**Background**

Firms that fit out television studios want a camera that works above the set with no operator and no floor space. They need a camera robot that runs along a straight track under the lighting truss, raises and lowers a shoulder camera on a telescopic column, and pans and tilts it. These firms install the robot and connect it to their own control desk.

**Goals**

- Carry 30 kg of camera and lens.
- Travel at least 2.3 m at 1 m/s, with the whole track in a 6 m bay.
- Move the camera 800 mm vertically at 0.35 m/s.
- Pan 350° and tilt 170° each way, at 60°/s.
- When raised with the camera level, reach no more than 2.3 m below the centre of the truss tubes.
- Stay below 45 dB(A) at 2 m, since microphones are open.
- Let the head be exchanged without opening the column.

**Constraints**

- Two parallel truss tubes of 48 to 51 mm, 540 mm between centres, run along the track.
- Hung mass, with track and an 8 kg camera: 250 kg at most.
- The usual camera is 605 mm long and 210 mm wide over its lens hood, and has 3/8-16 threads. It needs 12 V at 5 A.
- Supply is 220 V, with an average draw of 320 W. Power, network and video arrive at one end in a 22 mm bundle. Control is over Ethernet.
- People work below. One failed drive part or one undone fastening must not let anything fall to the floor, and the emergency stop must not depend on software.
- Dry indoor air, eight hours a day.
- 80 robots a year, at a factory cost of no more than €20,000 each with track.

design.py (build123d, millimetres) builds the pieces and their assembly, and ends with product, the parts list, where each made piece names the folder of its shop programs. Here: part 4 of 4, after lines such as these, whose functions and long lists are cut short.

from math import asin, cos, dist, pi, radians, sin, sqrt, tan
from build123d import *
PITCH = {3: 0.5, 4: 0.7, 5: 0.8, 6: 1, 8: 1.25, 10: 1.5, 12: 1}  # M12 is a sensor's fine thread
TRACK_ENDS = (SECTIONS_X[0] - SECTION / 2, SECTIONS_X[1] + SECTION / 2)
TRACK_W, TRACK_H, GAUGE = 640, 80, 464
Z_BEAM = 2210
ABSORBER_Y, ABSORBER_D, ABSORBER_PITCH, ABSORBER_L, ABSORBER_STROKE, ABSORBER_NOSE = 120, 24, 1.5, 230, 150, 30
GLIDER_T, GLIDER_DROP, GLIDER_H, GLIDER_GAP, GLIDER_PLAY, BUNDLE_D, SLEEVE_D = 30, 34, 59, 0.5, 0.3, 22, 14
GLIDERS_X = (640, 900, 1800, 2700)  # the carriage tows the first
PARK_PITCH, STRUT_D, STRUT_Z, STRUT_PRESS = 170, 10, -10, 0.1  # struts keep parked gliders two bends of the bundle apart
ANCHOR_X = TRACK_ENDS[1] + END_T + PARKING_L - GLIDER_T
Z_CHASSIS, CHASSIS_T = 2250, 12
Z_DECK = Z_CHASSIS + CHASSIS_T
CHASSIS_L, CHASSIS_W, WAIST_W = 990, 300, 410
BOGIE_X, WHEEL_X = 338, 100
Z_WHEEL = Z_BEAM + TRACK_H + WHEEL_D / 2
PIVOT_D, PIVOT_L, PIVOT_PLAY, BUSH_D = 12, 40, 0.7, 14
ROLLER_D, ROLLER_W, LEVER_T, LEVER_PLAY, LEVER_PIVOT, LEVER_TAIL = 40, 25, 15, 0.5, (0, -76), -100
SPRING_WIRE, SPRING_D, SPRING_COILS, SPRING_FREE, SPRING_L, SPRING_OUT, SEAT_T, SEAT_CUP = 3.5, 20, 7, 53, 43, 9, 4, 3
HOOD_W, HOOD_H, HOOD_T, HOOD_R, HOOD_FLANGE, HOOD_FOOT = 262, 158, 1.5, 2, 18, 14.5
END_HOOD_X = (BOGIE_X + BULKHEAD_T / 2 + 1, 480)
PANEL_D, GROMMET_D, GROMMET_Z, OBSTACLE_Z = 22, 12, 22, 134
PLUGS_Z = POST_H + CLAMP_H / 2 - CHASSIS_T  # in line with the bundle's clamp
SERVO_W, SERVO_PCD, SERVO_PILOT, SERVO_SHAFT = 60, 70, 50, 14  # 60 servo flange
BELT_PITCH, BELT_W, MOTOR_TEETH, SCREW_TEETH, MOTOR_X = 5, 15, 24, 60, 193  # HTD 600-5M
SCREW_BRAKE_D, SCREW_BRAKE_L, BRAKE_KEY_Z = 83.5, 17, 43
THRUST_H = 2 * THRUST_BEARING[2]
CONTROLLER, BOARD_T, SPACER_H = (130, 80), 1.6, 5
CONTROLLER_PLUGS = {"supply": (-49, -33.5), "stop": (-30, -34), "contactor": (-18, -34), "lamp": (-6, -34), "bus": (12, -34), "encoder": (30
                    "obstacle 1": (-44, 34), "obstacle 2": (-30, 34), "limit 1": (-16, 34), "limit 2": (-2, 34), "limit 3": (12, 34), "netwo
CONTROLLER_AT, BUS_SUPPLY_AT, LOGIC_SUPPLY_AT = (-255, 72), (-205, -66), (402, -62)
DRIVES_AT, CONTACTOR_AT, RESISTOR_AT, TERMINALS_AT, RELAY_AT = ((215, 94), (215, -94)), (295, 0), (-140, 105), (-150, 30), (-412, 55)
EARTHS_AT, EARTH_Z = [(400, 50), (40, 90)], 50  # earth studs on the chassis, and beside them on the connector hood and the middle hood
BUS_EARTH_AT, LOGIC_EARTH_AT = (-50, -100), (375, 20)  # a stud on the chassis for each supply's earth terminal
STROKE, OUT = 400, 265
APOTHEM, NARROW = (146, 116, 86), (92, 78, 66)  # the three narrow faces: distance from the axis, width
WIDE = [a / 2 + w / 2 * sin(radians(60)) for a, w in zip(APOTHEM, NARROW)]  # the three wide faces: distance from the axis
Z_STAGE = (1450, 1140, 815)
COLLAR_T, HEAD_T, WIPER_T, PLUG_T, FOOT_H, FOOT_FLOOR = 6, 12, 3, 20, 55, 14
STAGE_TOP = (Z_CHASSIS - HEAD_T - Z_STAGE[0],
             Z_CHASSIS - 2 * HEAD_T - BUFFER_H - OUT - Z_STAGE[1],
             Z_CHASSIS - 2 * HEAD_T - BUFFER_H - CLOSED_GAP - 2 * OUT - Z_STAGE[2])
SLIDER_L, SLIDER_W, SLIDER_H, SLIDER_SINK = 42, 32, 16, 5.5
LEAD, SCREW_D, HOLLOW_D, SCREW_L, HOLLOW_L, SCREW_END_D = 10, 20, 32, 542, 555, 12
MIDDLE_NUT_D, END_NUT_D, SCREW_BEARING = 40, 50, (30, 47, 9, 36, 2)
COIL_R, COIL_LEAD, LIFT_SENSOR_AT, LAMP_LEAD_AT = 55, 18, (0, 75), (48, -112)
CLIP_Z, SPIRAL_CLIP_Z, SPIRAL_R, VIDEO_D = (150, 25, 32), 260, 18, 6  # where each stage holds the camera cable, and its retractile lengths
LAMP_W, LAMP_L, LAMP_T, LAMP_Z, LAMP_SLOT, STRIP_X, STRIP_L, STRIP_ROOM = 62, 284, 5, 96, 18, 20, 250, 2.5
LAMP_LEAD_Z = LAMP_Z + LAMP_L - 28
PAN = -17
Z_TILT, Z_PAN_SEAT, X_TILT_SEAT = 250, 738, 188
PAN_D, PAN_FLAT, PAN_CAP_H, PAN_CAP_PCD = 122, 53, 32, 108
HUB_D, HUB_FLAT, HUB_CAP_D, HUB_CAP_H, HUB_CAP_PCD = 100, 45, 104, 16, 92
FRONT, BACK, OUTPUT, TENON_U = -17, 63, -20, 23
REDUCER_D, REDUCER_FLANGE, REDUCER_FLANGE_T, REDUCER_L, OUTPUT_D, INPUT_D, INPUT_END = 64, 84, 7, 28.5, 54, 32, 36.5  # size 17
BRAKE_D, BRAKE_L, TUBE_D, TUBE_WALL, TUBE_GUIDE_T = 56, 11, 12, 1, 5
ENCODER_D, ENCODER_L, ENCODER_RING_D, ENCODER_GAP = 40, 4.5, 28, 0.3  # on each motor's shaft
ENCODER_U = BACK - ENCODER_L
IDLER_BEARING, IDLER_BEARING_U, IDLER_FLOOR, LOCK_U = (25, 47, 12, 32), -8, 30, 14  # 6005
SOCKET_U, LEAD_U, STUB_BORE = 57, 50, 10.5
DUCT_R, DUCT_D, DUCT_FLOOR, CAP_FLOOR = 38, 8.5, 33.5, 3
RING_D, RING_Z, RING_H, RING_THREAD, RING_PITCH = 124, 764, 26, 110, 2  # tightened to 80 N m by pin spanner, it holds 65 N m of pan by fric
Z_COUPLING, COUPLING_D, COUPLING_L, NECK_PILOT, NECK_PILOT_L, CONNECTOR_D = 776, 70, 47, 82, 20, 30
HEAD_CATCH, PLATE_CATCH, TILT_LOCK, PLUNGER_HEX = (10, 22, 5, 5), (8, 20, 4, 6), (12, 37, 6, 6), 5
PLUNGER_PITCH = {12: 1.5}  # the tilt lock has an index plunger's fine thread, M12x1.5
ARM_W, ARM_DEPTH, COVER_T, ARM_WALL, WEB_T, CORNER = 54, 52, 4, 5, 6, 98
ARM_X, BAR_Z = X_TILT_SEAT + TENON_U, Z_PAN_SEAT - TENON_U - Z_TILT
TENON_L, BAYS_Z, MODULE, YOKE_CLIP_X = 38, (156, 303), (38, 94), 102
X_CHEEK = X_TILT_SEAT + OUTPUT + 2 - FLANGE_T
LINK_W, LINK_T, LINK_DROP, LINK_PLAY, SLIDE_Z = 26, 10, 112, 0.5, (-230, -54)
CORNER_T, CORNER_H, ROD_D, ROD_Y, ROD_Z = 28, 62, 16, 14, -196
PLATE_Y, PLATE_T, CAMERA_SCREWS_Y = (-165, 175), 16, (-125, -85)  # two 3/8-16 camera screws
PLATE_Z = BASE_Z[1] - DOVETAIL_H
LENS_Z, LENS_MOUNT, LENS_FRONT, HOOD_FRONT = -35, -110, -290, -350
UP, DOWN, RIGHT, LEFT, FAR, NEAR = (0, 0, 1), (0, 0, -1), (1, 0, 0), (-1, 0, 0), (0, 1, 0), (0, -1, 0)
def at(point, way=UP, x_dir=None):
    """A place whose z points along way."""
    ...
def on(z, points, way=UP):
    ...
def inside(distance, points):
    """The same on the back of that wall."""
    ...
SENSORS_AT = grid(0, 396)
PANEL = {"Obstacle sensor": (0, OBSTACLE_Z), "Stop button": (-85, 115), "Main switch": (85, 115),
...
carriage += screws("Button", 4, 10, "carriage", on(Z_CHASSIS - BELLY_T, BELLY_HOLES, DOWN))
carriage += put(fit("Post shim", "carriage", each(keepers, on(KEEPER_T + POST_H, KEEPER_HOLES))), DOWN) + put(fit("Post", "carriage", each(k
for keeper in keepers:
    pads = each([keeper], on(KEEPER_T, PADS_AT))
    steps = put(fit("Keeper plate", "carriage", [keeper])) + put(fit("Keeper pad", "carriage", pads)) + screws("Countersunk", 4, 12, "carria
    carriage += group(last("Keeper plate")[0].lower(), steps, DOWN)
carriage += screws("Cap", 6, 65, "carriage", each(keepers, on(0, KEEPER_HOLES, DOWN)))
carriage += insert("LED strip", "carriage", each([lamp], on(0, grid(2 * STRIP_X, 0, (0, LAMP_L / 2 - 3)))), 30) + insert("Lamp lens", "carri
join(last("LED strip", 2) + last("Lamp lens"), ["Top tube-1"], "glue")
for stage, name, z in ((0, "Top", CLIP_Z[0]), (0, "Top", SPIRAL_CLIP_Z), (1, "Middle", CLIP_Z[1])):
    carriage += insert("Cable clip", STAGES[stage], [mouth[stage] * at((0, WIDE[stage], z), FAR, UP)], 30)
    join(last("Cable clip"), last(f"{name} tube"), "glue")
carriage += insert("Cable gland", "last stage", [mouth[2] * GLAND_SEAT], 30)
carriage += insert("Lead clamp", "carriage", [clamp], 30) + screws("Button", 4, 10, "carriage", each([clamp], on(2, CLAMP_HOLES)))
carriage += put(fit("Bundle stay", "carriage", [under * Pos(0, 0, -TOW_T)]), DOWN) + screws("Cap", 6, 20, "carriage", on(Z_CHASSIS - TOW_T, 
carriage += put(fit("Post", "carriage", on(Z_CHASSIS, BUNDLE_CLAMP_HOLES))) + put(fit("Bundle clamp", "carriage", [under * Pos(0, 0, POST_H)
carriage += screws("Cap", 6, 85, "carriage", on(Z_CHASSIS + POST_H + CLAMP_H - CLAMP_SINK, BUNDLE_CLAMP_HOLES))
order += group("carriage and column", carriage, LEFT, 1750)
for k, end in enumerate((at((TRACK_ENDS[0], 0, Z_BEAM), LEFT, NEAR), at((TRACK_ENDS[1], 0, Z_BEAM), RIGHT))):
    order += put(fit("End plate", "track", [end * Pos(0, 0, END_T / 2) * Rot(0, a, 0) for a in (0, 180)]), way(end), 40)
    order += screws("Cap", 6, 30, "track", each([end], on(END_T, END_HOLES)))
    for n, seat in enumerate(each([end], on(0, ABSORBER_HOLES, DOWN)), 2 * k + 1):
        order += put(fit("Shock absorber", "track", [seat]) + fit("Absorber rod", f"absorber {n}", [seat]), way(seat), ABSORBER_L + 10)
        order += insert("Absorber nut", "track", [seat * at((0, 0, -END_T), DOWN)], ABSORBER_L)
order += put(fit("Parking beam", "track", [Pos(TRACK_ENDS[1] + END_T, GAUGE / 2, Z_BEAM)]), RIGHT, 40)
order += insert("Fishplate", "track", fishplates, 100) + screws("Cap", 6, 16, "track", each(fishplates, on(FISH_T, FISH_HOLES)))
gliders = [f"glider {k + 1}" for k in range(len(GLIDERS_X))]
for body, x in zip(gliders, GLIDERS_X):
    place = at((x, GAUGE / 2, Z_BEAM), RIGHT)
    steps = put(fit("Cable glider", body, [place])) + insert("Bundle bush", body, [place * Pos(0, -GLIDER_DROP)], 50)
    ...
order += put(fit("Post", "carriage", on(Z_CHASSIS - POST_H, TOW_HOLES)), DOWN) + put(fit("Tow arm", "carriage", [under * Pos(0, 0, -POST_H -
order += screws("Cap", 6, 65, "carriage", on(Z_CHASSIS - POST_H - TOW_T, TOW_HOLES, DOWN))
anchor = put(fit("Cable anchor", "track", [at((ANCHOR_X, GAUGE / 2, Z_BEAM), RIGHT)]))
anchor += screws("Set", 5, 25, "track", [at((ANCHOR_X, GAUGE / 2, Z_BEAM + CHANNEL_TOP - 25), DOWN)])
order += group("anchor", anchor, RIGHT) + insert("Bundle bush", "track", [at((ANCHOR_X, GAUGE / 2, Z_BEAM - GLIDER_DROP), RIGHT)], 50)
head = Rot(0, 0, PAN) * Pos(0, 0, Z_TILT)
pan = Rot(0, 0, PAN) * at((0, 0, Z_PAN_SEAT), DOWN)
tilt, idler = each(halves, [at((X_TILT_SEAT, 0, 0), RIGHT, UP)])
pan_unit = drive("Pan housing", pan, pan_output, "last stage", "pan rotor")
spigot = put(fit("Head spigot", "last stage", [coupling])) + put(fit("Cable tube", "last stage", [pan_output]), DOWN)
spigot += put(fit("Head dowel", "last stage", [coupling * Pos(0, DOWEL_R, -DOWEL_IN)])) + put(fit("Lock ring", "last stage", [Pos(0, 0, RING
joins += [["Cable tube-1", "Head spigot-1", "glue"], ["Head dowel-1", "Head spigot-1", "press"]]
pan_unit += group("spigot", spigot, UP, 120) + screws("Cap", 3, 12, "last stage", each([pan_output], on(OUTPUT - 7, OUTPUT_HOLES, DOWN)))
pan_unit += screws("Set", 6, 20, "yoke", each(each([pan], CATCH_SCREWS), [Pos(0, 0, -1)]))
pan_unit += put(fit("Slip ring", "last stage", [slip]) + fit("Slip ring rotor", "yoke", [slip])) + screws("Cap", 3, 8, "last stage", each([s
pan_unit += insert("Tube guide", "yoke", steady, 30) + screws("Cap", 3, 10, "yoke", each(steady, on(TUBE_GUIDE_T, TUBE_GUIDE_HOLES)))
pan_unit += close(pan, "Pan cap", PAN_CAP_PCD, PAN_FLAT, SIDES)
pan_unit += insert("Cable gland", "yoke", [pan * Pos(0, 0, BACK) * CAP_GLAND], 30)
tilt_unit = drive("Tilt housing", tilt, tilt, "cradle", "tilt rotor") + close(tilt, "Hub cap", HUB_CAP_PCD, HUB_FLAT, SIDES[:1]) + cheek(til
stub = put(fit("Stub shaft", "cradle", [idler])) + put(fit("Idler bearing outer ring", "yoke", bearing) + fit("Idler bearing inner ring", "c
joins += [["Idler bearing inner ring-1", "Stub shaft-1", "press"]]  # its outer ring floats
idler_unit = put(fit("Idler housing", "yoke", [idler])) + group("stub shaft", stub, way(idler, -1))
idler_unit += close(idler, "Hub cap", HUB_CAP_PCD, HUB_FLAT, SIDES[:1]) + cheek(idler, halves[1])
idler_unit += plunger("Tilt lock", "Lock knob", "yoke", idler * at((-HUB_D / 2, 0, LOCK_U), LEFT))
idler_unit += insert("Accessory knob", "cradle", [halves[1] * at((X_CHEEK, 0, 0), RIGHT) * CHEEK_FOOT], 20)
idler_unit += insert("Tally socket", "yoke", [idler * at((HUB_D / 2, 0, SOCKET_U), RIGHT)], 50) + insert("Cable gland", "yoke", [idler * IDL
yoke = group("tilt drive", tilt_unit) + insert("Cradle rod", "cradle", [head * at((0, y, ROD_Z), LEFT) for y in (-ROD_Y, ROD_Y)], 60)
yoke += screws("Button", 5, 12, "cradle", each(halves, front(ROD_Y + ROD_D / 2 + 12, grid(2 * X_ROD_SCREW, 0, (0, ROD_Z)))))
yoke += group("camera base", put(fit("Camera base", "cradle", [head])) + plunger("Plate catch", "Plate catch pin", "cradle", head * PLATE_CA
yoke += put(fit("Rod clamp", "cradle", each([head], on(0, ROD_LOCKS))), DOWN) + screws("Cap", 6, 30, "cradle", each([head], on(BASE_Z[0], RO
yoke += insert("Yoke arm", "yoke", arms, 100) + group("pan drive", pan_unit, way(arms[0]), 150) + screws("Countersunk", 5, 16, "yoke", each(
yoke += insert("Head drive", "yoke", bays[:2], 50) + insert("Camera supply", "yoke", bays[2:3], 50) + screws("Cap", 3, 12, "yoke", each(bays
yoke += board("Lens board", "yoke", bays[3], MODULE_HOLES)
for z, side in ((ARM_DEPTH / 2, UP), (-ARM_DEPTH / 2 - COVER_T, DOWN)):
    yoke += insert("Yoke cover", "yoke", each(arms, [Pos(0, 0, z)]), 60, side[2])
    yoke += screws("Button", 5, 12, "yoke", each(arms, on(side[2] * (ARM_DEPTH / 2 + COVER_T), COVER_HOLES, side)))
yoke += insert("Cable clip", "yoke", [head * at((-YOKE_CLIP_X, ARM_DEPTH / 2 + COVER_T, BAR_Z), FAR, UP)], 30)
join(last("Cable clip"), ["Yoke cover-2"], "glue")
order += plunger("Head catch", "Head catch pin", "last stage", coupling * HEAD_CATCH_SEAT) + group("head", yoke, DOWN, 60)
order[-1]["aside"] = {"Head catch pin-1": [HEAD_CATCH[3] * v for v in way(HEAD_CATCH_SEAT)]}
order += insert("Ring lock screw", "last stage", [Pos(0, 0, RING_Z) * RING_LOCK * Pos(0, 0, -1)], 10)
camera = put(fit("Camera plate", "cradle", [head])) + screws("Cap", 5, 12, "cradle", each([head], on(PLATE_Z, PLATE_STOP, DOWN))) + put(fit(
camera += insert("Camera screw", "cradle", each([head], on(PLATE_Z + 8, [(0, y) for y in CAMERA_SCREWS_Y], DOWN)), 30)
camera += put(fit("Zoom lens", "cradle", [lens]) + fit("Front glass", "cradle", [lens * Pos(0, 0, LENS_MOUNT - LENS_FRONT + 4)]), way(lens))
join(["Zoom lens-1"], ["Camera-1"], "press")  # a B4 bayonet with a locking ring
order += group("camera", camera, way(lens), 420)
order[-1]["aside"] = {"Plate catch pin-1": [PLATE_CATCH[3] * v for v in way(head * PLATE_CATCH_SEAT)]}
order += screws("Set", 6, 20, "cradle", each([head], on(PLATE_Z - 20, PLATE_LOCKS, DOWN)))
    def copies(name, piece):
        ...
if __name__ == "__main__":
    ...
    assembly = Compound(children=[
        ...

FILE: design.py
        *copies("Button screw M6x14", make_button_screw(6, 14)),  # Button screw M6x14
        *copies("Cap screw M3x8", make_cap_screw(3, 8)),  # Cap screw M3x8
        *copies("Cap screw M3x10", make_cap_screw(3, 10)),  # Cap screw M3x10
        *copies("Cap screw M3x12", make_cap_screw(3, 12)),  # Cap screw M3x12
        *copies("Cap screw M3x14", make_cap_screw(3, 14)),  # Cap screw M3x14
        *copies("Cap screw M3x16", make_cap_screw(3, 16)),  # Cap screw M3x16
        *copies("Cap screw M3x20", make_cap_screw(3, 20)),  # Cap screw M3x20
        *copies("Cap screw M4x16", make_cap_screw(4, 16)),  # Cap screw M4x16
        *copies("Cap screw M4x25", make_cap_screw(4, 25)),  # Cap screw M4x25
        *copies("Cap screw M5x12", make_cap_screw(5, 12)),  # Cap screw M5x12
        *copies("Cap screw M5x16", make_cap_screw(5, 16)),  # Cap screw M5x16
        *copies("Cap screw M5x20", make_cap_screw(5, 20)),  # Cap screw M5x20
        *copies("Cap screw M5x40", make_cap_screw(5, 40)),  # Cap screw M5x40
        *copies("Cap screw M5x45", make_cap_screw(5, 45)),  # Cap screw M5x45
        *copies("Cap screw M6x16", make_cap_screw(6, 16)),  # Cap screw M6x16
        *copies("Cap screw M6x20", make_cap_screw(6, 20)),  # Cap screw M6x20
        *copies("Cap screw M6x25", make_cap_screw(6, 25)),  # Cap screw M6x25
        *copies("Cap screw M6x30", make_cap_screw(6, 30)),  # Cap screw M6x30
        *copies("Cap screw M6x35", make_cap_screw(6, 35)),  # Cap screw M6x35
        *copies("Cap screw M6x65", make_cap_screw(6, 65)),  # Cap screw M6x65
        *copies("Cap screw M6x80", make_cap_screw(6, 80)),  # Cap screw M6x80
        *copies("Cap screw M6x85", make_cap_screw(6, 85)),  # Cap screw M6x85
        *copies("Cap screw M8x25", make_cap_screw(8, 25)),  # Cap screw M8x25
        *copies("Cap screw M10x25", make_cap_screw(10, 25)),  # Cap screw M10x25
        *copies("Cap screw M10x30", make_cap_screw(10, 30)),  # Cap screw M10x30
        *copies("Cap screw M10x60", make_cap_screw(10, 60)),  # Cap screw M10x60
        *copies("Countersunk screw M4x12", make_sunk_screw(4, 12)),  # Countersunk screw M4x12
        *copies("Countersunk screw M4x16", make_sunk_screw(4, 16)),  # Countersunk screw M4x16
        *copies("Countersunk screw M4x20", make_sunk_screw(4, 20)),  # Countersunk screw M4x20
        *copies("Countersunk screw M5x16", make_sunk_screw(5, 16)),  # Countersunk screw M5x16
        *copies("Countersunk screw M5x25", make_sunk_screw(5, 25)),  # Countersunk screw M5x25
        *copies("Set screw M5x8", make_set_screw(5, 8)),  # Set screw M5x8
        *copies("Set screw M5x25", make_set_screw(5, 25)),  # Set screw M5x25
        *copies("Set screw M6x20", make_set_screw(6, 20)),  # Set screw M6x20
        *copies("Set screw M8x50", make_set_screw(8, 50)),  # Set screw M8x50
    ])

    BLACK, RED, POWDER = "#26272b anodised", "#6e1c24 anodised", "#232427 paint"
    for material, finish, names in (
        ("aluminium 6061-T6", BLACK, """Hanger plate, Hanger block, Fishplate, End plate, Chassis plate, Bulkhead, Outer bogie plate, Inner bogie plate, Bogie block,
            Pressure lever, Jack block, Keeper plate, Post, Motor plate, Thrust housing, Thrust cap, Top collar, Middle collar, Column flange, Middle head, Last head, Column foot, Column neck,
            Head spigot, Pan housing, Tilt housing, Idler housing, Hub cap, Pan cap, Yoke arm, Yoke cover, Arm tenon, Cradle link, Cradle cheek, Corner block,
            Camera base, Camera plate, Rod clamp, Chassis girder, Tow arm, Bundle stay, Nut housing"""),
        ("aluminium 6061-T6", RED, "Lock ring, Tilt flange"),
        ("aluminium 6061-T6", "aluminium", "Top rail carrier, Middle rail carrier"),
        ("aluminium 7075-T6", "aluminium", "Rotor sleeve"),
        ("aluminium 6063-T6", BLACK, "Track beam, Parking beam, Cross bar, Hood filler, Top tube, Middle tube, Last tube"),
        ("aluminium 5052-H32", POWDER, "Middle hood, Motor hood, Connector hood"),
        ("stainless steel 304", "stainless steel", "Rail, Cable tube, Stage stop, Block shim"),
        ("stainless steel 303", "stainless steel", "Rail spigot"),
        ("steel C45", "blackened steel", "Idle axle, Drive axle, Lever pin, Spring seat, Stub shaft, Cradle rod"),
        ("spring steel", "blackened steel", "Pressure spring"),
        ("rubber NBR", "black rubber", "Stop pad"),
        ("acetal (POM)", "black plastic", "Cable glider, Cable anchor, Glider strut, Keeper pad, Tube guide"),
        ("ABS V0", "#232427 plastic", "Left belly cover, Right belly cover"),
        ("acrylic", "white plastic", "Lamp lens"),
        ("felt", "black felt", "Top wiper, Middle wiper"),
        ("FR4", "green plastic", "Controller board, Lens board"),
    ):
        for name in map(str.strip, names.split(",")):
            pieces[name] = {"folder": name.lower().replace(" ", "_"), "material": material, "finish": finish}

    def threads(where, d, depth, pitch=None, male=False):
        return [{"male": male, "d": d, "pitch": pitch or PITCH[d], "from": list(p.position), "to": list((p * Pos(0, 0, -depth)).position)} for p in where]

    def buy(what, material, finish, *parts):
        """A bought unit and its parts: (name, grams, threads)."""
        for name, grams, *thread in parts:
            pieces[name] = {"bought": what, "material": material, "finish": finish, "grams": grams, "threads": sum(thread, [])}

    AXIS = on(0, [(0, 0)])
    pieces["Column neck"]["threads"] = threads(on(12, [(0, 0)]), RING_THREAD, 12, RING_PITCH, True)
    pieces["Lock ring"]["threads"] = threads(on(RING_H, [(0, 0)]), RING_THREAD, RING_Z + RING_H - Z_COUPLING, RING_PITCH)
    for name, what in (("Washer", "ISO7089 M6"), ("Clamp washer", "ISO7089 M10"), ("Jack nut", "ISO4032 M8"), ("Earth nut", "ISO4032 M4"),
                       ("Bogie dowel", "ISO2338 6x60"), ("Head dowel", "ISO2338 6x24"), ("Limit magnet", "MAGNET 10x3"), ("Side roller", "BEARING 626"),
                       ("Wheel bearing outer ring", "BEARING 6003"), ("Wheel bearing inner ring", "BEARING 6003"),
                       ("Idler bearing outer ring", "BEARING 6005"), ("Idler bearing inner ring", "BEARING 6005")):
        pieces[name] = {"bought": what}
    buy("half coupler for truss tube 48 to 51, M10, 300 kg", "aluminium", BLACK, ("Truss clamp", 450, threads(on(0, [(0, 0)], DOWN), 10, 18)))
    buy("rubber buffer 40 x 30, stud M8", "rubber", "black rubber", ("Buffer", 65, threads(AXIS, 8, 10, male=True)))
    buy("hydraulic shock absorber M24x1.5 with spring return, stroke 150, 250 N at 1 m/s, 60 J", "steel", "blackened steel",
        ("Shock absorber", 520, threads(AXIS, ABSORBER_D, ABSORBER_L, ABSORBER_PITCH, True)), ("Absorber rod", 170))
    pieces["Absorber rod"]["finish"] = "chrome"
    buy("thin lock nut M24x1.5", "steel", "blackened steel", ("Absorber nut", 27, threads(on(8, [(0, 0)]), ABSORBER_D, 8, ABSORBER_PITCH)))
    buy("U-groove track wheel 120 for 32 tube, polyurethane tread on an aluminium centre, keyed bore 20, 150 kg", "aluminium", "#2a2326 plastic", ("Wheel", 650))
    buy("double-flanged track wheel 120 for 32 tube, side float 8, polyurethane tread on an aluminium centre, keyed bore 20, 150 kg", "aluminium", "#2a2326 plastic", ("Float wheel", 620))
    buy("guide roller 40 x 25, polyurethane tread, two sealed ball bearings on a sleeve, bore 10, 70 kg", "steel", "#2a2326 plastic", ("Pressure roller", 85), ("Roller sleeve", 30))
    buy("laminated shim ring 6.6 x 18 x 1, peels by 0.05", "stainless steel", "stainless steel", ("Post shim", 1.7))
    buy("self-adhesive shim ring 6.6 x 18 x 1, from a set in steps of 0.05", "stainless steel", "stainless steel", ("Tube shim", 1.7))
    buy("cable clamp 22, DIN 3015 part 1, size 3", "PA6", "black plastic", ("Bundle clamp", 35))
    buy("slit rubber bush for a 28 eye 30 long, grips cable of 22", "rubber", "black rubber", ("Bundle bush", 11))
    buy("locking screw M5 x 6 with a brass tip", "steel", "blackened steel", ("Ring lock screw", 0.6, threads(AXIS, 5, 6, male=True)))
    buy("parallel key DIN 6885 A 6x6x25", "steel", "steel", ("Wheel key", 7))
    buy("parallel key DIN 6885 A 5x5x20", "steel", "steel", ("Stub key", 4))
    buy("parallel key DIN 6885 A 4x4x20", "steel", "steel", ("Pulley key", 2.4))
    buy("shoulder screw ISO 7379 12x40, M10", "steel", "blackened steel", ("Pivot screw", 60, threads(on(-PIVOT_L, [(0, 0)]), 10, 16, male=True)))
    buy("flanged plain bush 12x14x12, PTFE-lined", "bronze", "bronze", ("Pivot bush", 5))
    buy("wave spring washer 12 x 18 x 0.2, for 12 mm shaft, 25 N", "spring steel", "bright steel", ("Wave washer", 0.216))
    pieces["Wave washer"]["flexible"] = True  # 1.38 high when free
    buy("servo gear motor 48 V 400 W, high inertia, with planetary gearbox 16 to 1, 19 N m at 187 rpm, hollow output 14, brake, 23-bit absolute encoder", "aluminium", BLACK,
        ("Travel motor", 2800), ("Travel motor shaft", 95))
    buy("multi-turn absolute encoder 58, 23 bit, hollow shaft 14, CANopen, 24 V", "aluminium", BLACK, ("Travel encoder", 260), ("Travel encoder shaft", 60))
    buy("servo motor 60 flange, 48 V 400 W, 1.27 N m, 3000 rpm, brake 1.5 N m, 23-bit absolute encoder", "steel", "#3a3c40 paint", ("Lift motor", 1500), ("Lift motor shaft", 115))
    for name, teeth, bore, grams in (("Motor pulley", MOTOR_TEETH, SERVO_SHAFT, 58), ("Screw pulley", SCREW_TEETH, SCREW_END_D, 380)):
        buy(f"timing pulley HTD 5M, {teeth} teeth, 15 mm belt, bore {bore}, keyway", "aluminium", "aluminium", (name, grams, threads([at((0, bore / 2 + 8, 4), FAR)], 5, 8)))
    buy("timing belt HTD 600-5M, 5 mm pitch, 15 wide", "rubber", "black rubber", ("Belt", 31))
    buy("thin spring-applied brake 5 N m, 24 V 18 W, 83.5 x 17, keyed bore 12", "steel", "zinc steel", ("Screw brake", 540), ("Screw brake hub", 110))
    buy("two-stage telescopic ball screw, 20 x 10 splined in hollow 32 x 10, with safety nuts, stroke 800, ends and flanges machined to drawing", "steel", "steel",
        ("Inner screw", 1350, threads(on(THRUST_H + 10, [(0, 0)]), 15, 12, 1, True)), ("Middle nut", 720), ("Middle safety nut", 100),
        ("Hollow screw", 1900, threads(AXIS, SCREW_BEARING[0], 17, 1.5, True)), ("End nut", 790), ("End safety nut", 120))
    pieces["Middle safety nut"]["finish"] = pieces["End safety nut"]["finish"] = "bronze"
    buy("deep groove ball bearing 6906, 30x47x9", "bearing steel", "steel", ("Screw bearing outer ring", 30), ("Screw bearing inner ring", 18))
    buy("precision lock nut M30x1.5", "steel", "blackened steel", ("Hollow screw lock nut", 40, threads(on(10, [(0, 0)]), SCREW_BEARING[0], 10, 1.5)))
    buy("angular contact ball bearing 7202 B, 15x35x11", "bearing steel", "steel", ("Thrust bearing outer ring", 30), ("Thrust bearing inner ring", 15))
    buy("precision lock nut M15x1", "steel", "blackened steel", ("Screw lock nut", 15, threads(on(8, [(0, 0)]), 15, 8, 1)))
    buy("profile rail and carriage miniature 15, standard, 680 long, two blocks, 4.61 kN", "bearing steel", "ground steel",
        ("Guide rail", 720), ("Guide block", 59, threads(inside(-SLIDER_H, SLIDER_HOLES), 3, 5)))
    buy("enclosed power supply 48 V 1000 W, 21 A, fanless, 240 x 115 x 41", "aluminium", "aluminium", ("Bus supply", 1700, threads(on(0, BUS_SUPPLY_HOLES, DOWN), 4, 6)))
    buy("enclosed power supply 24 V 108 W, 4.5 A, 129 x 97 x 30", "aluminium", "aluminium", ("Logic supply", 340, threads(on(0, LOGIC_SUPPLY_HOLES, DOWN), 3, 4.5)))
    buy("servo drive 48 V, 12 A, 36 A peak, CANopen, with safe torque off, a separately fed brake output and chopper", "aluminium", "#3a3c40 paint", ("Servo drive", 300))
    buy("miniature servo drive 48 V, 6 A, 16 A peak, CANopen, with safe torque off, Hall and BiSS-C inputs and a separately fed brake output", "aluminium", "#2f4f7f paint", ("Head drive", 70))
    buy("DC contactor 80 V 50 A with a mirror contact, coil 24 V 3 W", "PA6", "grey plastic", ("Contactor", 190))
    buy("safety relay 24 V 3 W, two channels, feedback loop, four contacts of 6 A", "PA6", "yellow plastic", ("Safety relay", 210))
    buy("braking resistor 10 ohm 50 W in an aluminium case", "aluminium", "brass", ("Braking resistor", 45))
    buy("two-tier terminal block, 16 poles, 300 V 20 A, with fuses of 6.3 A for the head's drives and 2.5 A for the camera", "PA6", "grey plastic", ("Terminal block", 40))
    buy("earth ring terminal M4", "copper", "tin", ("Earth terminal", 0.6))
    buy("serrated lock washer 4.3 x 9 x 0.5", "stainless steel", "stainless steel", ("Toothed washer", 0.15))
    buy("nylon spacer 3.2 x 6 x 5", "PA6", "white plastic", ("Board spacer", 0.1))
    buy("bistable magnetic limit switch 24 V 1 A, two contacts", "PA6", "black plastic", ("Travel limit sensor", 12))
    buy("optical distance sensor M12 x 50, 25 to 500, two set limits, 24 V, NPN", "brass", "nickel", ("Lift limit sensor", 25, threads(on(50, [(0, 0)]), 12, 50, male=True)))
    for name, what, finish, grams in (("Obstacle sensor", "optical distance sensor M22, 24 V, 8 m, NPN", "black plastic", 40),
                                      ("Stop button", "short-body emergency stop switch M22x1, 26 deep, two NC contacts, 24 V 3 A", "red plastic", 50),
                                      ("Main switch", "rotary main switch 22 mm, 2 poles, 250 V 10 A", "black plastic", 35),
                                      ("Mains socket", "locking mains inlet 22 mm with fuse, 250 V 6.3 A", "blue plastic", 30),
                                      ("Network socket", "locking RJ45 panel socket 22 mm", "black plastic", 20),
                                      ("Stop socket", "locking panel socket 22 mm, 4 poles, 24 V 3 A", "black plastic", 20),
                                      ("Sync socket", "BNC 75 ohm panel feed-through 22 mm", "nickel", 25)):
        buy(what, "PA6", finish, (name, grams, threads(AXIS, PANEL_D, 10, 1, True)))
    buy("thin panel nut M22x1", "brass", "nickel", ("Panel nut", 4, threads(AXIS, PANEL_D, 2.5, 1)))
    buy("LED strip 24 V 1.5 W, 8 x 250, self-adhesive", "PET", "white plastic", ("LED strip", 5))
    buy("self-adhesive cable clamp, rubber-lined, grips cable of 6", "PA6", "black plastic", ("Cable clip", 3))
    buy("keyed circular socket 30 with flange, 16 poles of 60 V 10 A and one coaxial", "PA6", "black plastic", ("Head connector", 40))
    buy("capsule slip ring 22 with a keyed plug, 24 circuits of 2 A and one of 75 ohm", "PA6", "black plastic", ("Slip ring", 34), ("Slip ring rotor", 4))
    buy("DC converter 48 V to 12 V, 75 W, on a base plate", "aluminium", "aluminium", ("Camera supply", 80))
    buy("tally and sync socket 10, stud M6", "brass", BLACK, ("Tally socket", 15, threads(AXIS, 6, 6, male=True)))
    buy("knurled knob 16 x 20 with a stud M6", "aluminium", BLACK, ("Accessory knob", 10, threads(AXIS, 6, 10, male=True)))
    buy("cable gland M10 for cable of 3 to 6", "PA6", "black plastic", ("Cable gland", 3, threads(AXIS, 10, 10, male=True)))
    buy("rubber grommet for a 12 mm hole, 12 x 8, 1.5 mm panel", "rubber", "black rubber", ("Hood grommet", 0.91))
    pieces["Hood grommet"]["flexible"] = True  # it is folded through its hole
    buy("cable clamp 14 with two lugs, rubber-lined", "stainless steel", "stainless steel", ("Lead clamp", 14))
    for (m, thread, pin, travel), more, (body, grams), knob in ((TILT_LOCK, "fine thread M12x1.5, long body, star knob 40, with rest position", ("Tilt lock", 30), ("Lock knob", 40)),
                                                                (HEAD_CATCH, "no rest position", ("Head catch", 14), ("Head catch pin", 8)),
                                                                (PLATE_CATCH, "no rest position", ("Plate catch", 9), ("Plate catch pin", 5))):
        buy(f"index plunger M{m}, pin {pin}, travel {travel}, {more}", "steel", "blackened steel", (body, grams, threads(AXIS, m, thread, PLUNGER_PITCH.get(m), True)), knob)
    buy("hollow-shaft strain wave reducer with a piloted crossed roller output, size 17, 100 to 1, 24 N m", "alloy steel", "steel", ("Reducer housing", 640),
        ("Reducer output", 220, threads(on(OUTPUT, OUTPUT_HOLES, DOWN), 3, 6.5)), ("Reducer input", 95, threads(on(INPUT_END, INPUT_HOLES), 3, 5.5)))
    buy("frameless torque motor 60 x 10, bore 33, 0.5 N m, 48 V, Hall sensors", "laminated silicon steel", "copper", ("Motor stator", 140), ("Motor rotor", 54))
    pieces["Motor rotor"]["finish"] = "nickel"
    buy("thin spring-applied brake 0.6 N m, 24 V 6 W, 56 x 11", "steel", "zinc steel", ("Brake", 115, threads(on(BRAKE_L, TUBE_GUIDE_HOLES), 3, 8)), ("Brake hub", 25))
    buy("multi-turn absolute ring encoder kit 40, bore 19, 23 bit, BiSS-C, 5 V", "aluminium", "green plastic", ("Motor encoder", 7), ("Encoder ring", 4))
    buy("camera screw 3/8-16 x 16", "stainless steel", "stainless steel", ("Camera screw", 20, threads(AXIS, 9.525, 16, 1.588, True)))
    buy("broadcast shoulder camera on its tripod adaptor", "magnesium", "#2c2f30 paint", ("Camera", 5600, threads(on(PLATE_Z + PLATE_T, [(0, y) for y in CAMERA_SCREWS_Y], DOWN), 9.525, 12, 1.588)))
    buy("wide-angle zoom lens with servos for zoom, focus and iris", "aluminium", "black plastic", ("Zoom lens", 2000), ("Front glass", 250))
    pieces["Front glass"].update(material="glass", finish="#0b1a1a plastic")

    TRAVEL = (TRACK_ENDS[0] + ABSORBER_NOSE + CHASSIS_L / 2, TRACK_ENDS[1] - ABSORBER_NOSE - CHASSIS_L / 2)  # to the end of the absorbers' stroke
    LIFT = (OUT - STROKE, OUT)  # of the middle stage; the head moves twice as far, 800 in all
    glider_ratios = [1, 1, *((ANCHOR_X - k * PARK_PITCH - GLIDERS_X[-k]) / TRAVEL[1] for k in (2, 1))]

    def joint(name, kind, base, moves, place, **more):
        return {"name": name, "type": kind, "on": base, "moves": moves, "at": list(place.position), "axis": list(way(place)), **more}

    def stay(body, frame, point, heading):
        return [[body, list((frame * Pos(*point)).position), list(way(frame * Location(Plane(point, z_dir=heading))))]]

    def run(body, frame, radius, *corners):
        """A lead's points along straight runs with rounded corners."""
        p = [Vector(c) for c in corners]
        points = stay(body, frame, p[0], p[1] - p[0])
        for k in range(1, len(p) - 1):
            back, ahead = p[k] - p[k - 1], p[k + 1] - p[k]
            trim = min(radius * tan(radians(back.get_angle(ahead)) / 2), back.length / (1 + (k > 1)), ahead.length / (1 + (k < len(p) - 2)))
            points += stay(body, frame, p[k] - back.normalized() * trim, back) + stay(body, frame, p[k] + ahead.normalized() * trim, ahead)
        return points + stay(body, frame, p[-1], p[-1] - p[-2])

    def coil(upper, lower, top, bottom, turns, enter, leave):
        """Coiled cable round the lift screw, from one head plate down to the next."""
        fall, points = (top - bottom - 60) / (4 * turns), []
        for k in range(1, 4 * turns):
            points += stay(upper if k <= 2 * turns else lower, Rot(0, 0, 90 * k), (-COIL_R, 0, top - 30 - fall * k), (0, -COIL_R * pi / 2, -fall))
        return stay(upper, Pos(), (-COIL_R, enter, top), DOWN) + points + stay(lower, Pos(), (-COIL_R, leave, bottom), DOWN)

    def spiral(upper, lower, top, fall, turns, upper_turns):
        """Retractile cord from one stage down to the next; it has no slack to hang into the yoke."""
        step = fall / (4 * turns)
        return [point for k in range(4 * turns + 1)
                for point in stay(upper if k <= 4 * upper_turns else lower, Pos(*top) * Rot(0, 0, 90 * k), (SPIRAL_R, 0, -step * k), (0, SPIRAL_R * pi / 2, -step))]

    def cable(d, points, finish="black rubber"):
        return {"d": d, "finish": finish, "through": [b for a, b in zip([None, *points], points) if not a or dist(a[1], b[1]) > 0.5]}

    def wire(d, *corners, finish="black rubber"):
        """A lead on the carriage, measured from the middle of its deck."""
        return cable(d, run("carriage", deck, 3.6 * d, *corners), finish)

    def duct(seat, dr, dy, reach):
        """Down a joint's duct and out through the arm's tenon."""
        return run("yoke", seat, 14, (DUCT_R + dr, dy, BACK - 6), (DUCT_R + dr, dy, TENON_U + dr), (reach + TENON_L - 4, dy, TENON_U + dr))

    def channel(side, across, y, end):
        """Along an arm's rear channel, from the pan housing down to a height above the tilt axis."""
        corner = CORNER - ARM_W / 2 * (1 - tan(radians(22.5)))
        x, z = ARM_X + across, BAR_Z + across
        return run("yoke", head, 30, (side * 116, y, z), (side * (x - corner), y, z), (side * x, y, z - corner), (side * x, y, end))

    def back(points):
        return [[body, point, [-v for v in heading]] for body, point, heading in points[::-1]]

    x_panel, x_plugs, x_clamp = END_HOOD_X[1] - 26, END_HOOD_X[1] + 36, CHASSIS_L / 2 + SLEEVE_D / 2 + 2.5
    eyes = [(body, Pos(x, GAUGE / 2, Z_BEAM - GLIDER_DROP)) for body, x in zip((*gliders, "track"), (*GLIDERS_X, ANCHOR_X))]
    festoon = run("carriage", deck, 120, (x_plugs, 0, PLUGS_Z), (765, 0, PLUGS_Z), (750, 50, -220))
    festoon += run(*eyes[0], 75, (100, -170, -190), (20, -70, -440), (-60, 50, -440), (-88, 0, 0), (-15, 0, 0))
    festoon += run(*eyes[1], 0, (-245, 0, 0), (-15, 0, 0))
    festoon += run(*eyes[1], 70, (15, 0, 0), (105, 0, 0), (65, 0, -150)) + run(*eyes[1], 200, (60, 0, -170), (25, 0, -300), (300, 0, -320), (460, 0, -175))
    festoon += run(*eyes[2], 300, (-400, 0, -140), (-230, 0, 0), (-15, 0, 0))
    for behind, ahead in zip(eyes[2:], eyes[3:]):
        festoon += run(*behind, 300, (15, 0, 0), (130, 0, 0), (300, 0, -480), (430, 0, -480)) + run(*ahead, 300, (-430, 0, -480), (-300, 0, -480), (-130, 0, 0), (-15, 0, 0))
    festoon += stay(*eyes[-1], (15, 0, 0), RIGHT)

    clips = [mouth[k] * Pos(0, WIDE[k] + 11, CLIP_Z[k]) for k in range(3)]
    video_sleeve = run("carriage", deck, 45, (575, 0, PLUGS_Z - 4), (x_clamp, 0, PLUGS_Z - 8), (x_clamp, 0, -55), (460, 30, -85))
    video_sleeve += run("carriage", deck, 300, (430, 50, -105), (310, 128, -184), (195, 128, -330), (190, 130, -560))
    video = run("carriage", clips[0], 300, (190, 6, 105), (190, 6, -10), (275, 14, 110), (275, 22, 240), (140, 22, 240), (130, 28, 10), (235, 32, 90), (235, 36, 225),
                (105, 36, 225), (100, 0, 0), (10, 0, 0))
    video += run("carriage", clips[0], 300, (-10, 0, 0), (-120, 4, 0), (-130, 14, 240), (-205, 18, 240), (-195, 22, -40), (-80, 20, -60), (-60, 0, SPIRAL_CLIP_Z - CLIP_Z[0]),
                 (10, 0, SPIRAL_CLIP_Z - CLIP_Z[0]))
    y_spiral, z_spiral = WIDE[0] + 11 + SPIRAL_R, Z_STAGE[0] + SPIRAL_CLIP_Z - 5
    video += spiral("carriage", "middle stage", (45, y_spiral + 8, z_spiral), z_spiral - Z_STAGE[1] - 90, 12, 5)
    video += run("middle stage", clips[1], 300, (40, 70, 62), (-60, 30, 110), (-235, 28, 70), (-215, 24, 10), (-70, 20, -10), (-70, 16, 90), (-230, 12, 10), (-215, 6, -45),
                 (-90, 0, 0), (40, 0, 0))
    video += spiral("middle stage", "last stage", (90, y_spiral, Z_STAGE[1] + 15), Z_STAGE[1] - Z_STAGE[2] - 35, 9, 1)
    video += run("last stage", clips[2], 20, (85, 85, 10), (0, 70, 0), (0, -WIDE[2] + 1, 0))

    heads = [top.position.Z for top in tops]
    trunk = run("carriage", deck, 26, (-138, COIL_LEAD, 18), (-112, COIL_LEAD, 50), (-COIL_R, COIL_LEAD, 50), (-COIL_R, COIL_LEAD, 0))
    trunk += coil("carriage", "middle stage", heads[0], heads[1] + HEAD_T, 2, COIL_LEAD, -COIL_LEAD) + coil("middle stage", "last stage", heads[1], heads[2], 3, -COIL_LEAD, 0)
    trunk += run("last stage", mouth[2], 60, (-COIL_R, 0, STAGE_TOP[2] - PLUG_T), (-COIL_R, 0, 200), (0, 0, 100), (0, 0, NECK_PILOT_L + 30))

    def plug(x, y):
        """Where a lead meets the controller board."""
        return CONTROLLER_AT[0] + x, CONTROLLER_AT[1] + y, SPACER_H + BOARD_T

    def to_controller(name, d, height, *corners):
        x, y, z = plug(*CONTROLLER_PLUGS[name])
        return wire(d, *corners, (x, y, height), (x, y, z))

    def bore_lead(side):
        seat, low = pan * Rot(0, 0, 90 - 90 * side), BACK + PAN_CAP_H - 5.2
        points = stay("yoke", seat, (2.2, 0, OUTPUT + 2), UP)
        return points + run("yoke", seat, 13, (2.2, 0, BACK), (2.2, 0, low), (DUCT_R + 2, 0, low), (DUCT_R + 2, 0, BACK)) + duct(seat, 2, 0, PAN_FLAT)

    def motor_lead(seat, reach):
        return run("yoke", seat, 10, (0, 28, 55), (0, 36, 72), (28, 26, 73), (DUCT_R - 1.7, 1.5, 73), (DUCT_R - 1.7, 1.5, BACK - 2)) + duct(seat, -1.7, 1.5, reach)

    def encoder_lead(seat, reach):
        u = ENCODER_U + 2
        return run("yoke", seat, 6, (2, ENCODER_D / 2 - 0.5, u), (2.8, 32, u), (6, 36, 68), (29, 27, 68), (DUCT_R + 1, 3, 69), (DUCT_R + 1, 3, BACK - 2)) + duct(seat, 1, 3, reach)

    def side_lead(seat, u, dr, dy, reach):
        return run("yoke", seat, 7, (20, -19.6, u), (DUCT_R + dr, -16, u), (DUCT_R + dr, dy, u), (DUCT_R + dr, dy, BACK - 2)) + duct(seat, dr, dy, reach)

    def rise(side, across, y, end):
        """From a hub's tenon up its arm's rear channel."""
        return run("yoke", head, 0, (side * (ARM_X + across), y, HUB_FLAT + TENON_L + 26), (side * (ARM_X + across), y, end))

    def to_lens_board(across, end):
        """From the idler's tenon, over the camera's supply."""
        x = -ARM_X - across
        return run("yoke", head, 30, (x, 20, BAYS_Z[0] - 44), (x, 20, BAYS_Z[1] - 75), (x, y_board + 2, BAYS_Z[1] - 50), (x, y_board + 2, end))

    z_lamp, y_stud = Z_STAGE[0] + LAMP_LEAD_Z - Z_DECK, HOOD_W / 2 - HOOD_T - 1.5
    drive_top, drive_low, y_board = [z + MODULE[1] / 2 - 15 for z in BAYS_Z], [z - MODULE[1] / 2 + 15 for z in BAYS_Z], WEB_T / 2 + SPACER_H + BOARD_T
    camera_lead = stay("yoke", pan, (0, -3, OUTPUT + 2), UP) + run("yoke", pan, 10, (0, -3, BACK), (0, -3, BACK + 25), (0, 8 - PAN_D / 2, BACK + 20))
    camera_loop = run("yoke", head, 300, (0, PAN_D / 2 - 8, BAR_Z - 60), (0, 110, BAR_Z - 60), (-20, 110, BAR_Z), (-70, 41, BAR_Z), (6 - YOKE_CLIP_X, 41, BAR_Z))
    camera_loop += run("yoke", head, 300, (-YOKE_CLIP_X, 41, BAR_Z), (-122, 42, BAR_Z), (-142, 60, 410), (-200, 60, 322), (-105, 60, 305), (-40, 74, 385), (-22, 84, 420),
                       (-22, 128, 408), (-88, 104, 300))
    camera_loop += run("cradle", head, 300, (-150, 90, 180), (-175, 130, 70), (-130, 200, -30), (-66, 200, -30))
    lens_lead = back(duct(idler, 1.5, 1, HUB_FLAT) + to_lens_board(0, BAYS_Z[1] - 40))
    lens_lead += run("yoke", idler, 12.5, (DUCT_R + 1.5, 1, BACK - 4), (DUCT_R + 1.5, 1, 73.8), (0, 8, 73.8), (0, 8, LEAD_U - 1), (0, HUB_D / 2 + 4, LEAD_U))
    lens_lead += run("yoke", head, 300, (-X_TILT_SEAT - LEAD_U, 68, 0), (-X_TILT_SEAT - LEAD_U, 92, 0), (-295, 85, 0), (-308, 70, -70))
    lens_lead += run("cradle", head, 300, (-300, 68, -110), (-262, 58, -178), (-105, 52, -176), (-110, -60, -150), (-85, -160, -150), (-85, -160, -88))
    x_link = LINK_T - X_CHEEK
    power_lead = back(duct(idler, -2, -1.5, HUB_FLAT) + rise(-1, -6, 12, drive_low[0]))
    power_lead += run("yoke", idler, 11, (DUCT_R - 2, -1.5, BACK - 3), (DUCT_R - 2, -1.5, 73), (0, -1.5, 73), (0, 0, IDLER_FLOOR))
    power_lead += run("cradle", head, 14, (x_link - 10, 0, 0), (x_link + 24, 0, 0), (x_link + 30, 20, -120))
    power_lead += run("cradle", head, 60, (x_link + 32, 28, -140), (-112, 70, -200), (-110, 230, -90), (-66, 230, -90))
    # A steel bond ties the camera's handle to a cradle rod
    bond = run("cradle", head, 10, (-26, 108, 82), (-23, 150, 82), (23, 150, 82), (23, 109, 82), (-72, 100, 74), (-84, 30, -150), (-92, 26, ROD_Z - 10), (-92, 2, ROD_Z - 10), (-90, 4, ROD_Z + 14), (-85, 27, -152))

    # Supply rails
    #   220 V, 1.5 A in use and 5.5 A at most: festoon, fused mains socket, two-pole main switch, both supplies.
    #     Earth goes to studs on the chassis and the connector hood, and from the chassis to the middle hood and to both supplies.
    #   48 V, 21 A: bus supply, contactor, both servo drives, and by the terminal block, coiled trunk and slip ring both head drives. All four axes at their ratings take 15 A.
    #     The head's drives take 4.5 A at their peak, through a fuse of 6.3 A and four rings a pole (8 A).
    #   48 V, 1.8 A, from ahead of the contactor: a fuse of 2.5 A, two rings a pole (4 A), and the camera's supply in the left arm, which gives 12 V, 6 A.
    #   24 V, 4.5 A: logic supply, safety relay and through it all five brakes; the drives' logic; controller board (which makes 5 V and 3.3 V), sensors, lamp, contactor coil,
    #     and by its fused branch the lens board (12 V for the lens).
    # Drivers and inputs
    #   Travel and lift motors, with their brakes and encoders: a servo drive each, by one hybrid cable. Screw brake and braking resistor: the lift drive.
    #   Pan and tilt motors, with their brakes and encoders: a head drive each in the right arm, by the ducts. Tally, lens and camera control: the lens board in the left arm.
    #   Travel encoder and all drives: the controller's CAN bus; the track's magnets correct the encoder at each pass. Limit and obstacle sensors, lamp, network and sync: a plug each on the controller.
    #   The near limit switch also holds the travel drive to 0.2 m/s by an input of its own.
    #   Stop button, the desk's by the stop socket, and the far limit switch (which the desk's key bridges): the two channels of the safety relay. With no processor between,
    #     it takes the torque off all four drives, cuts the brakes' 24 V, and opens the contactor's coil circuit; it resets only if the mirror contact has closed.
    #   The camera's video goes from the festoon down the column's back, through the head connector, the slip ring and the pan bore; its 12 V and control go through the stub shaft.
    #   The festoon runs on from its anchor to the studio's outlets, and ties hold the video's spare coils and the leads under the hoods and covers
    cables = [
        cable(BUNDLE_D, festoon),
        *[wire(5, (x_plugs, y, PLUGS_Z), (x_plugs + 25, y, PLUGS_Z), (x_plugs + 80, y / 6, PLUGS_Z)) for y, _ in map(PANEL.get, ("Network socket", "Sync socket", "Stop socket"))],
        # mains
        *[wire(2.5, (x_panel, y, PLUGS_Z), (425 + y, y, PLUGS_Z), (425 + y, 85 + y, 110), (x_panel, 85 + y, 110), finish=colour) for y, colour in ((4, "brown plastic"), (-4, "blue plastic"))],
        wire(2.5, (x_panel, 0, PLUGS_Z - 6), (435, 0, PLUGS_Z - 6), (435, EARTHS_AT[0][1], 1.5), (EARTHS_AT[0][0] + 5, EARTHS_AT[0][1], 1.5), finish="green plastic"),
        wire(2.5, (x_panel, 4, PLUGS_Z - 6), (440, 4, PLUGS_Z - 6), (440, y_stud, EARTH_Z), (EARTHS_AT[0][0] + 4, y_stud, EARTH_Z), finish="green plastic"),
        wire(2.5, *[(EARTHS_AT[1][0], y, z) for y, z in ((EARTHS_AT[1][1] - 5, 1.5), (65, 1.5), (65, 80), (y_stud, 80), (y_stud, EARTH_Z + 4))], finish="green plastic"),
        wire(2.5, *[(x, BUS_EARTH_AT[1], z) for x, z in ((BUS_EARTH_AT[0] - 5, 1.5), (-72, 1.5), (-72, 50), (-92, 50), (-92, 29))], finish="green plastic"),
        wire(2.5, *[(x, LOGIC_EARTH_AT[1], z) for x, z in ((LOGIC_EARTH_AT[0] + 5, 1.5), (400, 1.5), (400, 38))], (400, -4, 38), (400, -4, 18), finish="green plastic"),
        wire(5, (x_panel, 88, 119), (410, 88, 119), (410, -4, 56), (410, -4, 18)),
        wire(5, (x_panel, 81, 119), (385, 81, 119), (360, -70, 110), (-92, -110, 110), (-92, -110, 29)),
        # 48 V
        wire(8, (-92, -40, 29), (-92, -40, 100), (295, -18, 100), (295, -18, 58)),
        wire(4, (-92, -20, 29), (-92, -20, 66), (-150, 28, 66), (-150, 28, 24)),
        *[wire(5, (295 - 12 * side, 8 * side, 58), (295 - 12 * side, 8 * side, 85), (310, 94 * side, 85), (310, 94 * side, 20), (269, 94 * side, 20)) for side in (1, -1)],
        wire(5, (161, 72, 20), (100, 72, 20), (60, 58, 20), (-90, 58, 20), (-110, 42, 16), (-138, 42, 16)),
        # motors
        wire(7, (161, -80, 22), (100, -80, 22), (40, -80, 60), (-280, -80, 60), (-340, -40, 88), (SERVO_W / 2 - BOGIE_X - WHEEL_X, -40, 88), finish="orange plastic"),
        wire(7, (MOTOR_X, 64, 22), (MOTOR_X, 37, 22), (MOTOR_X, 37, -30), (MOTOR_X, 33.2, -50), (MOTOR_X, 33.2, -70), finish="orange plastic"),
        wire(3, (161, 66, 30), (130, 66, 30), (80, 0, 45), (SCREW_BRAKE_D / 2, 0, 45)),
        wire(4, (161, 112, 12), (-60, 112, 12), (-90, 105, 12), (-115, 105, 12)),
        # stop circuit: the relay's 24 V and 0 V, button and socket, limit switches, mirror contact, coil, and torque and brakes of the servo drives and the head
        wire(4, (390, -4, 18), (390, -4, 95), (-372, 60, 95), (-372, 60, 23)),
        wire(4, (x_panel, -85, 115), (420, -85, 115), (370, -40, 132), (-390, 20, 132), (-390, 20, 23)),
        wire(4, (x_panel, -85, 109), (430, -85, 109), (430, -72, PLUGS_Z), (x_panel, -72, PLUGS_Z)),
        wire(3, (-1.6, SENSORS_AT[1][1], -CHASSIS_T), (-1.6, SENSORS_AT[1][1], GROMMET_Z), (-1.6, 105, GROMMET_Z), (-70, 80, 76), (-372, 80, 76), (-372, 80, 23)),
        wire(3, (1.6, SENSORS_AT[0][1], -CHASSIS_T), (1.6, SENSORS_AT[0][1], GROMMET_Z), (1.6, -100, GROMMET_Z), (70, -96, 14), (161, -96, 14)),
        wire(3, (285, 22, 58), (285, 22, 122), (-390, 45, 116), (-390, 45, 23)),
        to_controller("stop", 3, 56, (-372, 38, 23), (-372, 38, 56)),
        *[wire(4, (-390, y, 23), (-390, y, z), (-300, y, z), (180, drive_y, z), (180, drive_y, 29)) for y, z, (_, drive_y) in zip((88, 64), (96, 146), DRIVES_AT)],
        wire(4, (-372, 14, 23), (-372, 14, 60), (-150, 16, 60), (-150, 16, 24)),
        # controller
        to_controller("supply", 4, 125, (380, -4, 18), (380, -4, 70), (365, -60, 125)),
        wire(4, (366, -4, 18), (366, -4, 48), (356, 60, 48), (320, 76, 48), (300, 76, 20), (269, 76, 20)),
        to_controller("contactor", 3, 104, (305, 20, 58), (305, 20, 104)),
        to_controller("bus", 4, 50, (-150, 40, 24), (-150, 40, 50)),
        wire(4, (161, 84, 26), (120, 84, 26), (120, -106, 26), (161, -106, 26)),
        to_controller("encoder", 4, 138, (BOGIE_X + WHEEL_X, 156, 88), (BOGIE_X + WHEEL_X, 108, 88), (380, 95, 88), (350, 60, 138)),
        to_controller("network", 5, 116, (x_panel, 36, PLUGS_Z), (390, 36, PLUGS_Z), (340, 36, 116)),
        to_controller("sync", 3, 110, (x_panel, -36, PLUGS_Z), (415, -36, PLUGS_Z), (370, -10, 110)),
        to_controller("obstacle 1", 3, 143, (x_panel, 0, OBSTACLE_Z), (430, 0, OBSTACLE_Z), (390, 0, 143)),
        to_controller("obstacle 2", 3, OBSTACLE_Z, (-x_panel, 0, OBSTACLE_Z), (-400, 0, OBSTACLE_Z)),
        *[to_controller(f"limit {k}", 3, 42 + 4 * k, (1.6 * side, y, -CHASSIS_T), (1.6 * side, y, GROMMET_Z), (1.6 * side, 105 * side, GROMMET_Z), (-60, 70 * side, 42 + 4 * k))
          for k, side, (_, y) in zip((1, 2), (-1, 1), SENSORS_AT)],
        to_controller("limit 3", 3, 44, (*LIFT_SENSOR_AT, 26), (*LIFT_SENSOR_AT, 44)),
        *[to_controller("lamp", 3, 92 + lane, (x, -APOTHEM[0], z_lamp), (x, -124, z_lamp), (x, -124, -36 - lane),
                        (LAMP_LEAD_AT[0] + lane, LAMP_LEAD_AT[1], -36 - lane), (LAMP_LEAD_AT[0] + lane, LAMP_LEAD_AT[1], 92 + lane))
          for x, lane in ((-STRIP_X, -2), (STRIP_X, 2))],
        # column
        cable(8, trunk),
        cable(SLEEVE_D, video_sleeve),
        cable(VIDEO_D, video),
        # right arm: pan drive above, tilt drive below
        cable(4, bore_lead(1) + channel(1, -3, 15, drive_top[1])),
        cable(3, motor_lead(pan, PAN_FLAT) + channel(1, 2, 12, drive_top[1])),
        cable(1.6, side_lead(pan, BACK + 7, -2.2, -1.5, PAN_FLAT) + channel(1, 3, 16, drive_top[1])),
        cable(1.6, encoder_lead(pan, PAN_FLAT) + channel(1, 2, 19, drive_top[1])),
        cable(4, run("yoke", head, 0, (ARM_X, 16, drive_low[1]), (ARM_X, 16, drive_top[0]))),
        cable(3, motor_lead(tilt, HUB_FLAT) + rise(1, -2, 12, drive_low[0])),
        cable(1.6, side_lead(tilt, BACK + 7, 1, -2, HUB_FLAT) + rise(1, 2, 14, drive_low[0])),
        cable(1.6, encoder_lead(tilt, HUB_FLAT) + rise(1, 5, 17, drive_low[0])),
        # left arm: lens board above, camera supply below
        cable(4, bore_lead(-1) + channel(-1, 0, y_board + 2, BAYS_Z[1] + 40)),
        cable(4, run("yoke", head, 0, (2 - ARM_X, y_board + 2, BAYS_Z[1] - 40), (2 - ARM_X, y_board + 2, drive_top[0]))),
        cable(1.6, run("yoke", idler, 6, (HUB_D / 2 - 6, 0, SOCKET_U + 1), (DUCT_R + 1, -2.4, SOCKET_U - 2), (DUCT_R + 1, -2.8, 42))
              + duct(idler, 1, -2.8, HUB_FLAT)[1:] + to_lens_board(4, BAYS_Z[1] - 30)),
        cable(4, lens_lead),
        # camera
        cable(3, camera_lead, "blue plastic"),
        cable(VIDEO_D, camera_loop),
        cable(3.5, power_lead),
        cable(3, bond, "blackened steel"),
    ]

    product = {
        "name": "Ceiling track camera robot with telescopic lift column",
        "yearly": 80,
        "pieces": pieces,

        "bodies": bodies,
        "joins": joins,
        "joints": [
            joint("travel", "slide", "track", "carriage", at((0, 0, Z_WHEEL), RIGHT), range=TRAVEL),
            joint("lift", "slide", "carriage", "middle stage", mouth[0], range=LIFT),
            joint("lift of last stage", "slide", "middle stage", "last stage", mouth[1], range=LIFT),
            joint("pan", "hinge", "last stage", "yoke", Pos(0, 0, Z_PAN_SEAT), range=[-350 - PAN, 350 - PAN]),
            joint("tilt", "hinge", "yoke", "cradle", head * at((0, 0, 0), RIGHT), range=[-170, 170]),
            joint("inner screw", "hinge", "carriage", "inner screw", deck),
            joint("hollow screw", "hinge", "middle stage", "hollow screw", tops[1]),
            joint("lift rotor", "hinge", "carriage", "lift rotor", motor),
            joint("pan rotor", "hinge", "yoke", "pan rotor", Pos(0, 0, Z_PAN_SEAT)),
            joint("tilt rotor", "hinge", "yoke", "tilt rotor", tilt),
            joint("pressure lever", "hinge", "carriage", "pressure lever", places["Pressure lever"][0] * Pos(*LEVER_PIVOT), range=[-3, 0]),  # its give in service; it drops further with the jack screw out
            joint("pressure roller", "hinge", "pressure lever", "pressure roller", places["Pressure roller"][0]),
            *[joint(body, "hinge", "carriage", body, hub) for body, hub, _, _ in wheels],
            *[joint(f"absorber {k}", "slide", "track", f"absorber {k}", place, range=[-ABSORBER_STROKE, 0]) for k, place in enumerate(places["Absorber rod"], 1)],
            *[joint(f"glider {k + 1}", "slide", "track", f"glider {k + 1}", place, range=[ratio * end for end in TRAVEL])
              for k, (place, ratio) in enumerate(zip(places["Cable glider"], glider_ratios))],
        ],
        "couples": [
            {"follows": "inner screw", "drive": "lift", "ratio": -360 / LEAD, "between": ["Inner screw-1", "Middle nut-1"], "unit": True},
            {"follows": "hollow screw", "drive": "inner screw", "ratio": 1, "between": ["Hollow screw-1", "Inner screw-1"], "unit": True},
            {"follows": "lift of last stage", "drive": "hollow screw", "ratio": -LEAD / 360, "between": ["End nut-1", "Hollow screw-1"], "unit": True},
            {"follows": "lift rotor", "drive": "inner screw", "between": ["Motor pulley-1", "Screw pulley-1"], "belt": "Belt-1"},
            {"follows": "pan rotor", "drive": "pan", "ratio": 100, "between": ["Reducer input-1", "Reducer housing-1"], "unit": True},
            {"follows": "tilt rotor", "drive": "tilt", "ratio": -100, "between": ["Reducer input-2", "Reducer output-2"], "unit": True},
            *[{"follows": body, "drive": "travel", "between": [wheel, rail], "friction": True} for body, _, wheel, rail in wheels],
            {"follows": "pressure roller", "drive": "travel", "between": ["Pressure roller-1", "Track beam-2"], "friction": True},
            *[{"follows": f"glider {k + 1}", "drive": "travel", "ratio": ratio, "cable": True} for k, ratio in enumerate(glider_ratios)],
        ],
        "followers": [{"joint": f"absorber {k}", "between": [f"Absorber rod-{k}", "Chassis plate-1"], "toward": 1} for k in range(1, 5)],
        "stops": [
            {"joint": "travel", "at": TRAVEL[0], "between": ["Chassis plate-1", "Absorber rod-1"]},
            {"joint": "travel", "at": TRAVEL[1], "between": ["Chassis plate-1", "Absorber rod-3"]},
            {"joint": "lift", "at": LIFT[0], "between": ["Guide block-7", "Stop pad-4"]},
            {"joint": "lift", "at": LIFT[1], "between": ["Buffer-1", "Column flange-1"]},
            {"joint": "pressure lever", "at": 0, "between": ["Pressure roller-1", "Track beam-2"]},
        ],
        "springs": [{"copy": "Pressure spring-1", "from": ["pressure lever", list(places["Pressure spring"][0].position)],
                     "to": ["carriage", list((places["Pressure spring"][0] * Pos(0, 0, SPRING_L)).position)]}],
        "drives": [
            {"joint": "travel", "by": ["Travel motor-1", "Travel motor shaft-1"], "rated": 200, "peak": 300, "speed": 1000, "brake": True},  # limited by the wheel's grip
            {"joint": "lift", "by": ["Lift motor-1", "Lift motor shaft-1"], "rated": 1700, "peak": 4500, "speed": 175, "brake": True},  # 350 mm/s at the head
            {"joint": "pan", "by": ["Motor stator-1", "Motor rotor-1"], "rated": 24, "peak": 54, "speed": 60, "brake": True},
            {"joint": "tilt", "by": ["Motor stator-2", "Motor rotor-2"], "rated": 24, "peak": 54, "speed": 60, "brake": True},
        ],
        "tools": [{"on": "Camera-1", "at": [0, 0, Z_TILT + LENS_Z], "payload_kg": 30}],  # on the lens's axis, with the trim at its lowest
        "cables": cables,
        "order": order,
        "show": [
            {"move": {"travel": 700, "lift": 250, "pan": -45, "tilt": 30}, "seconds": 2},
            {"move": {"travel": 300, "lift": 40, "pan": 70, "tilt": -15}, "seconds": 2.5},
            {"move": {"travel": 0, "lift": 0, "pan": 0, "tilt": 0}, "seconds": 1.5},
        ],
        "stands": False,
        "mounted": last("Truss clamp", len(places["Truss clamp"])),
        "spec": {"grams": 211000, "volts": 220, "watts": 320},
    }
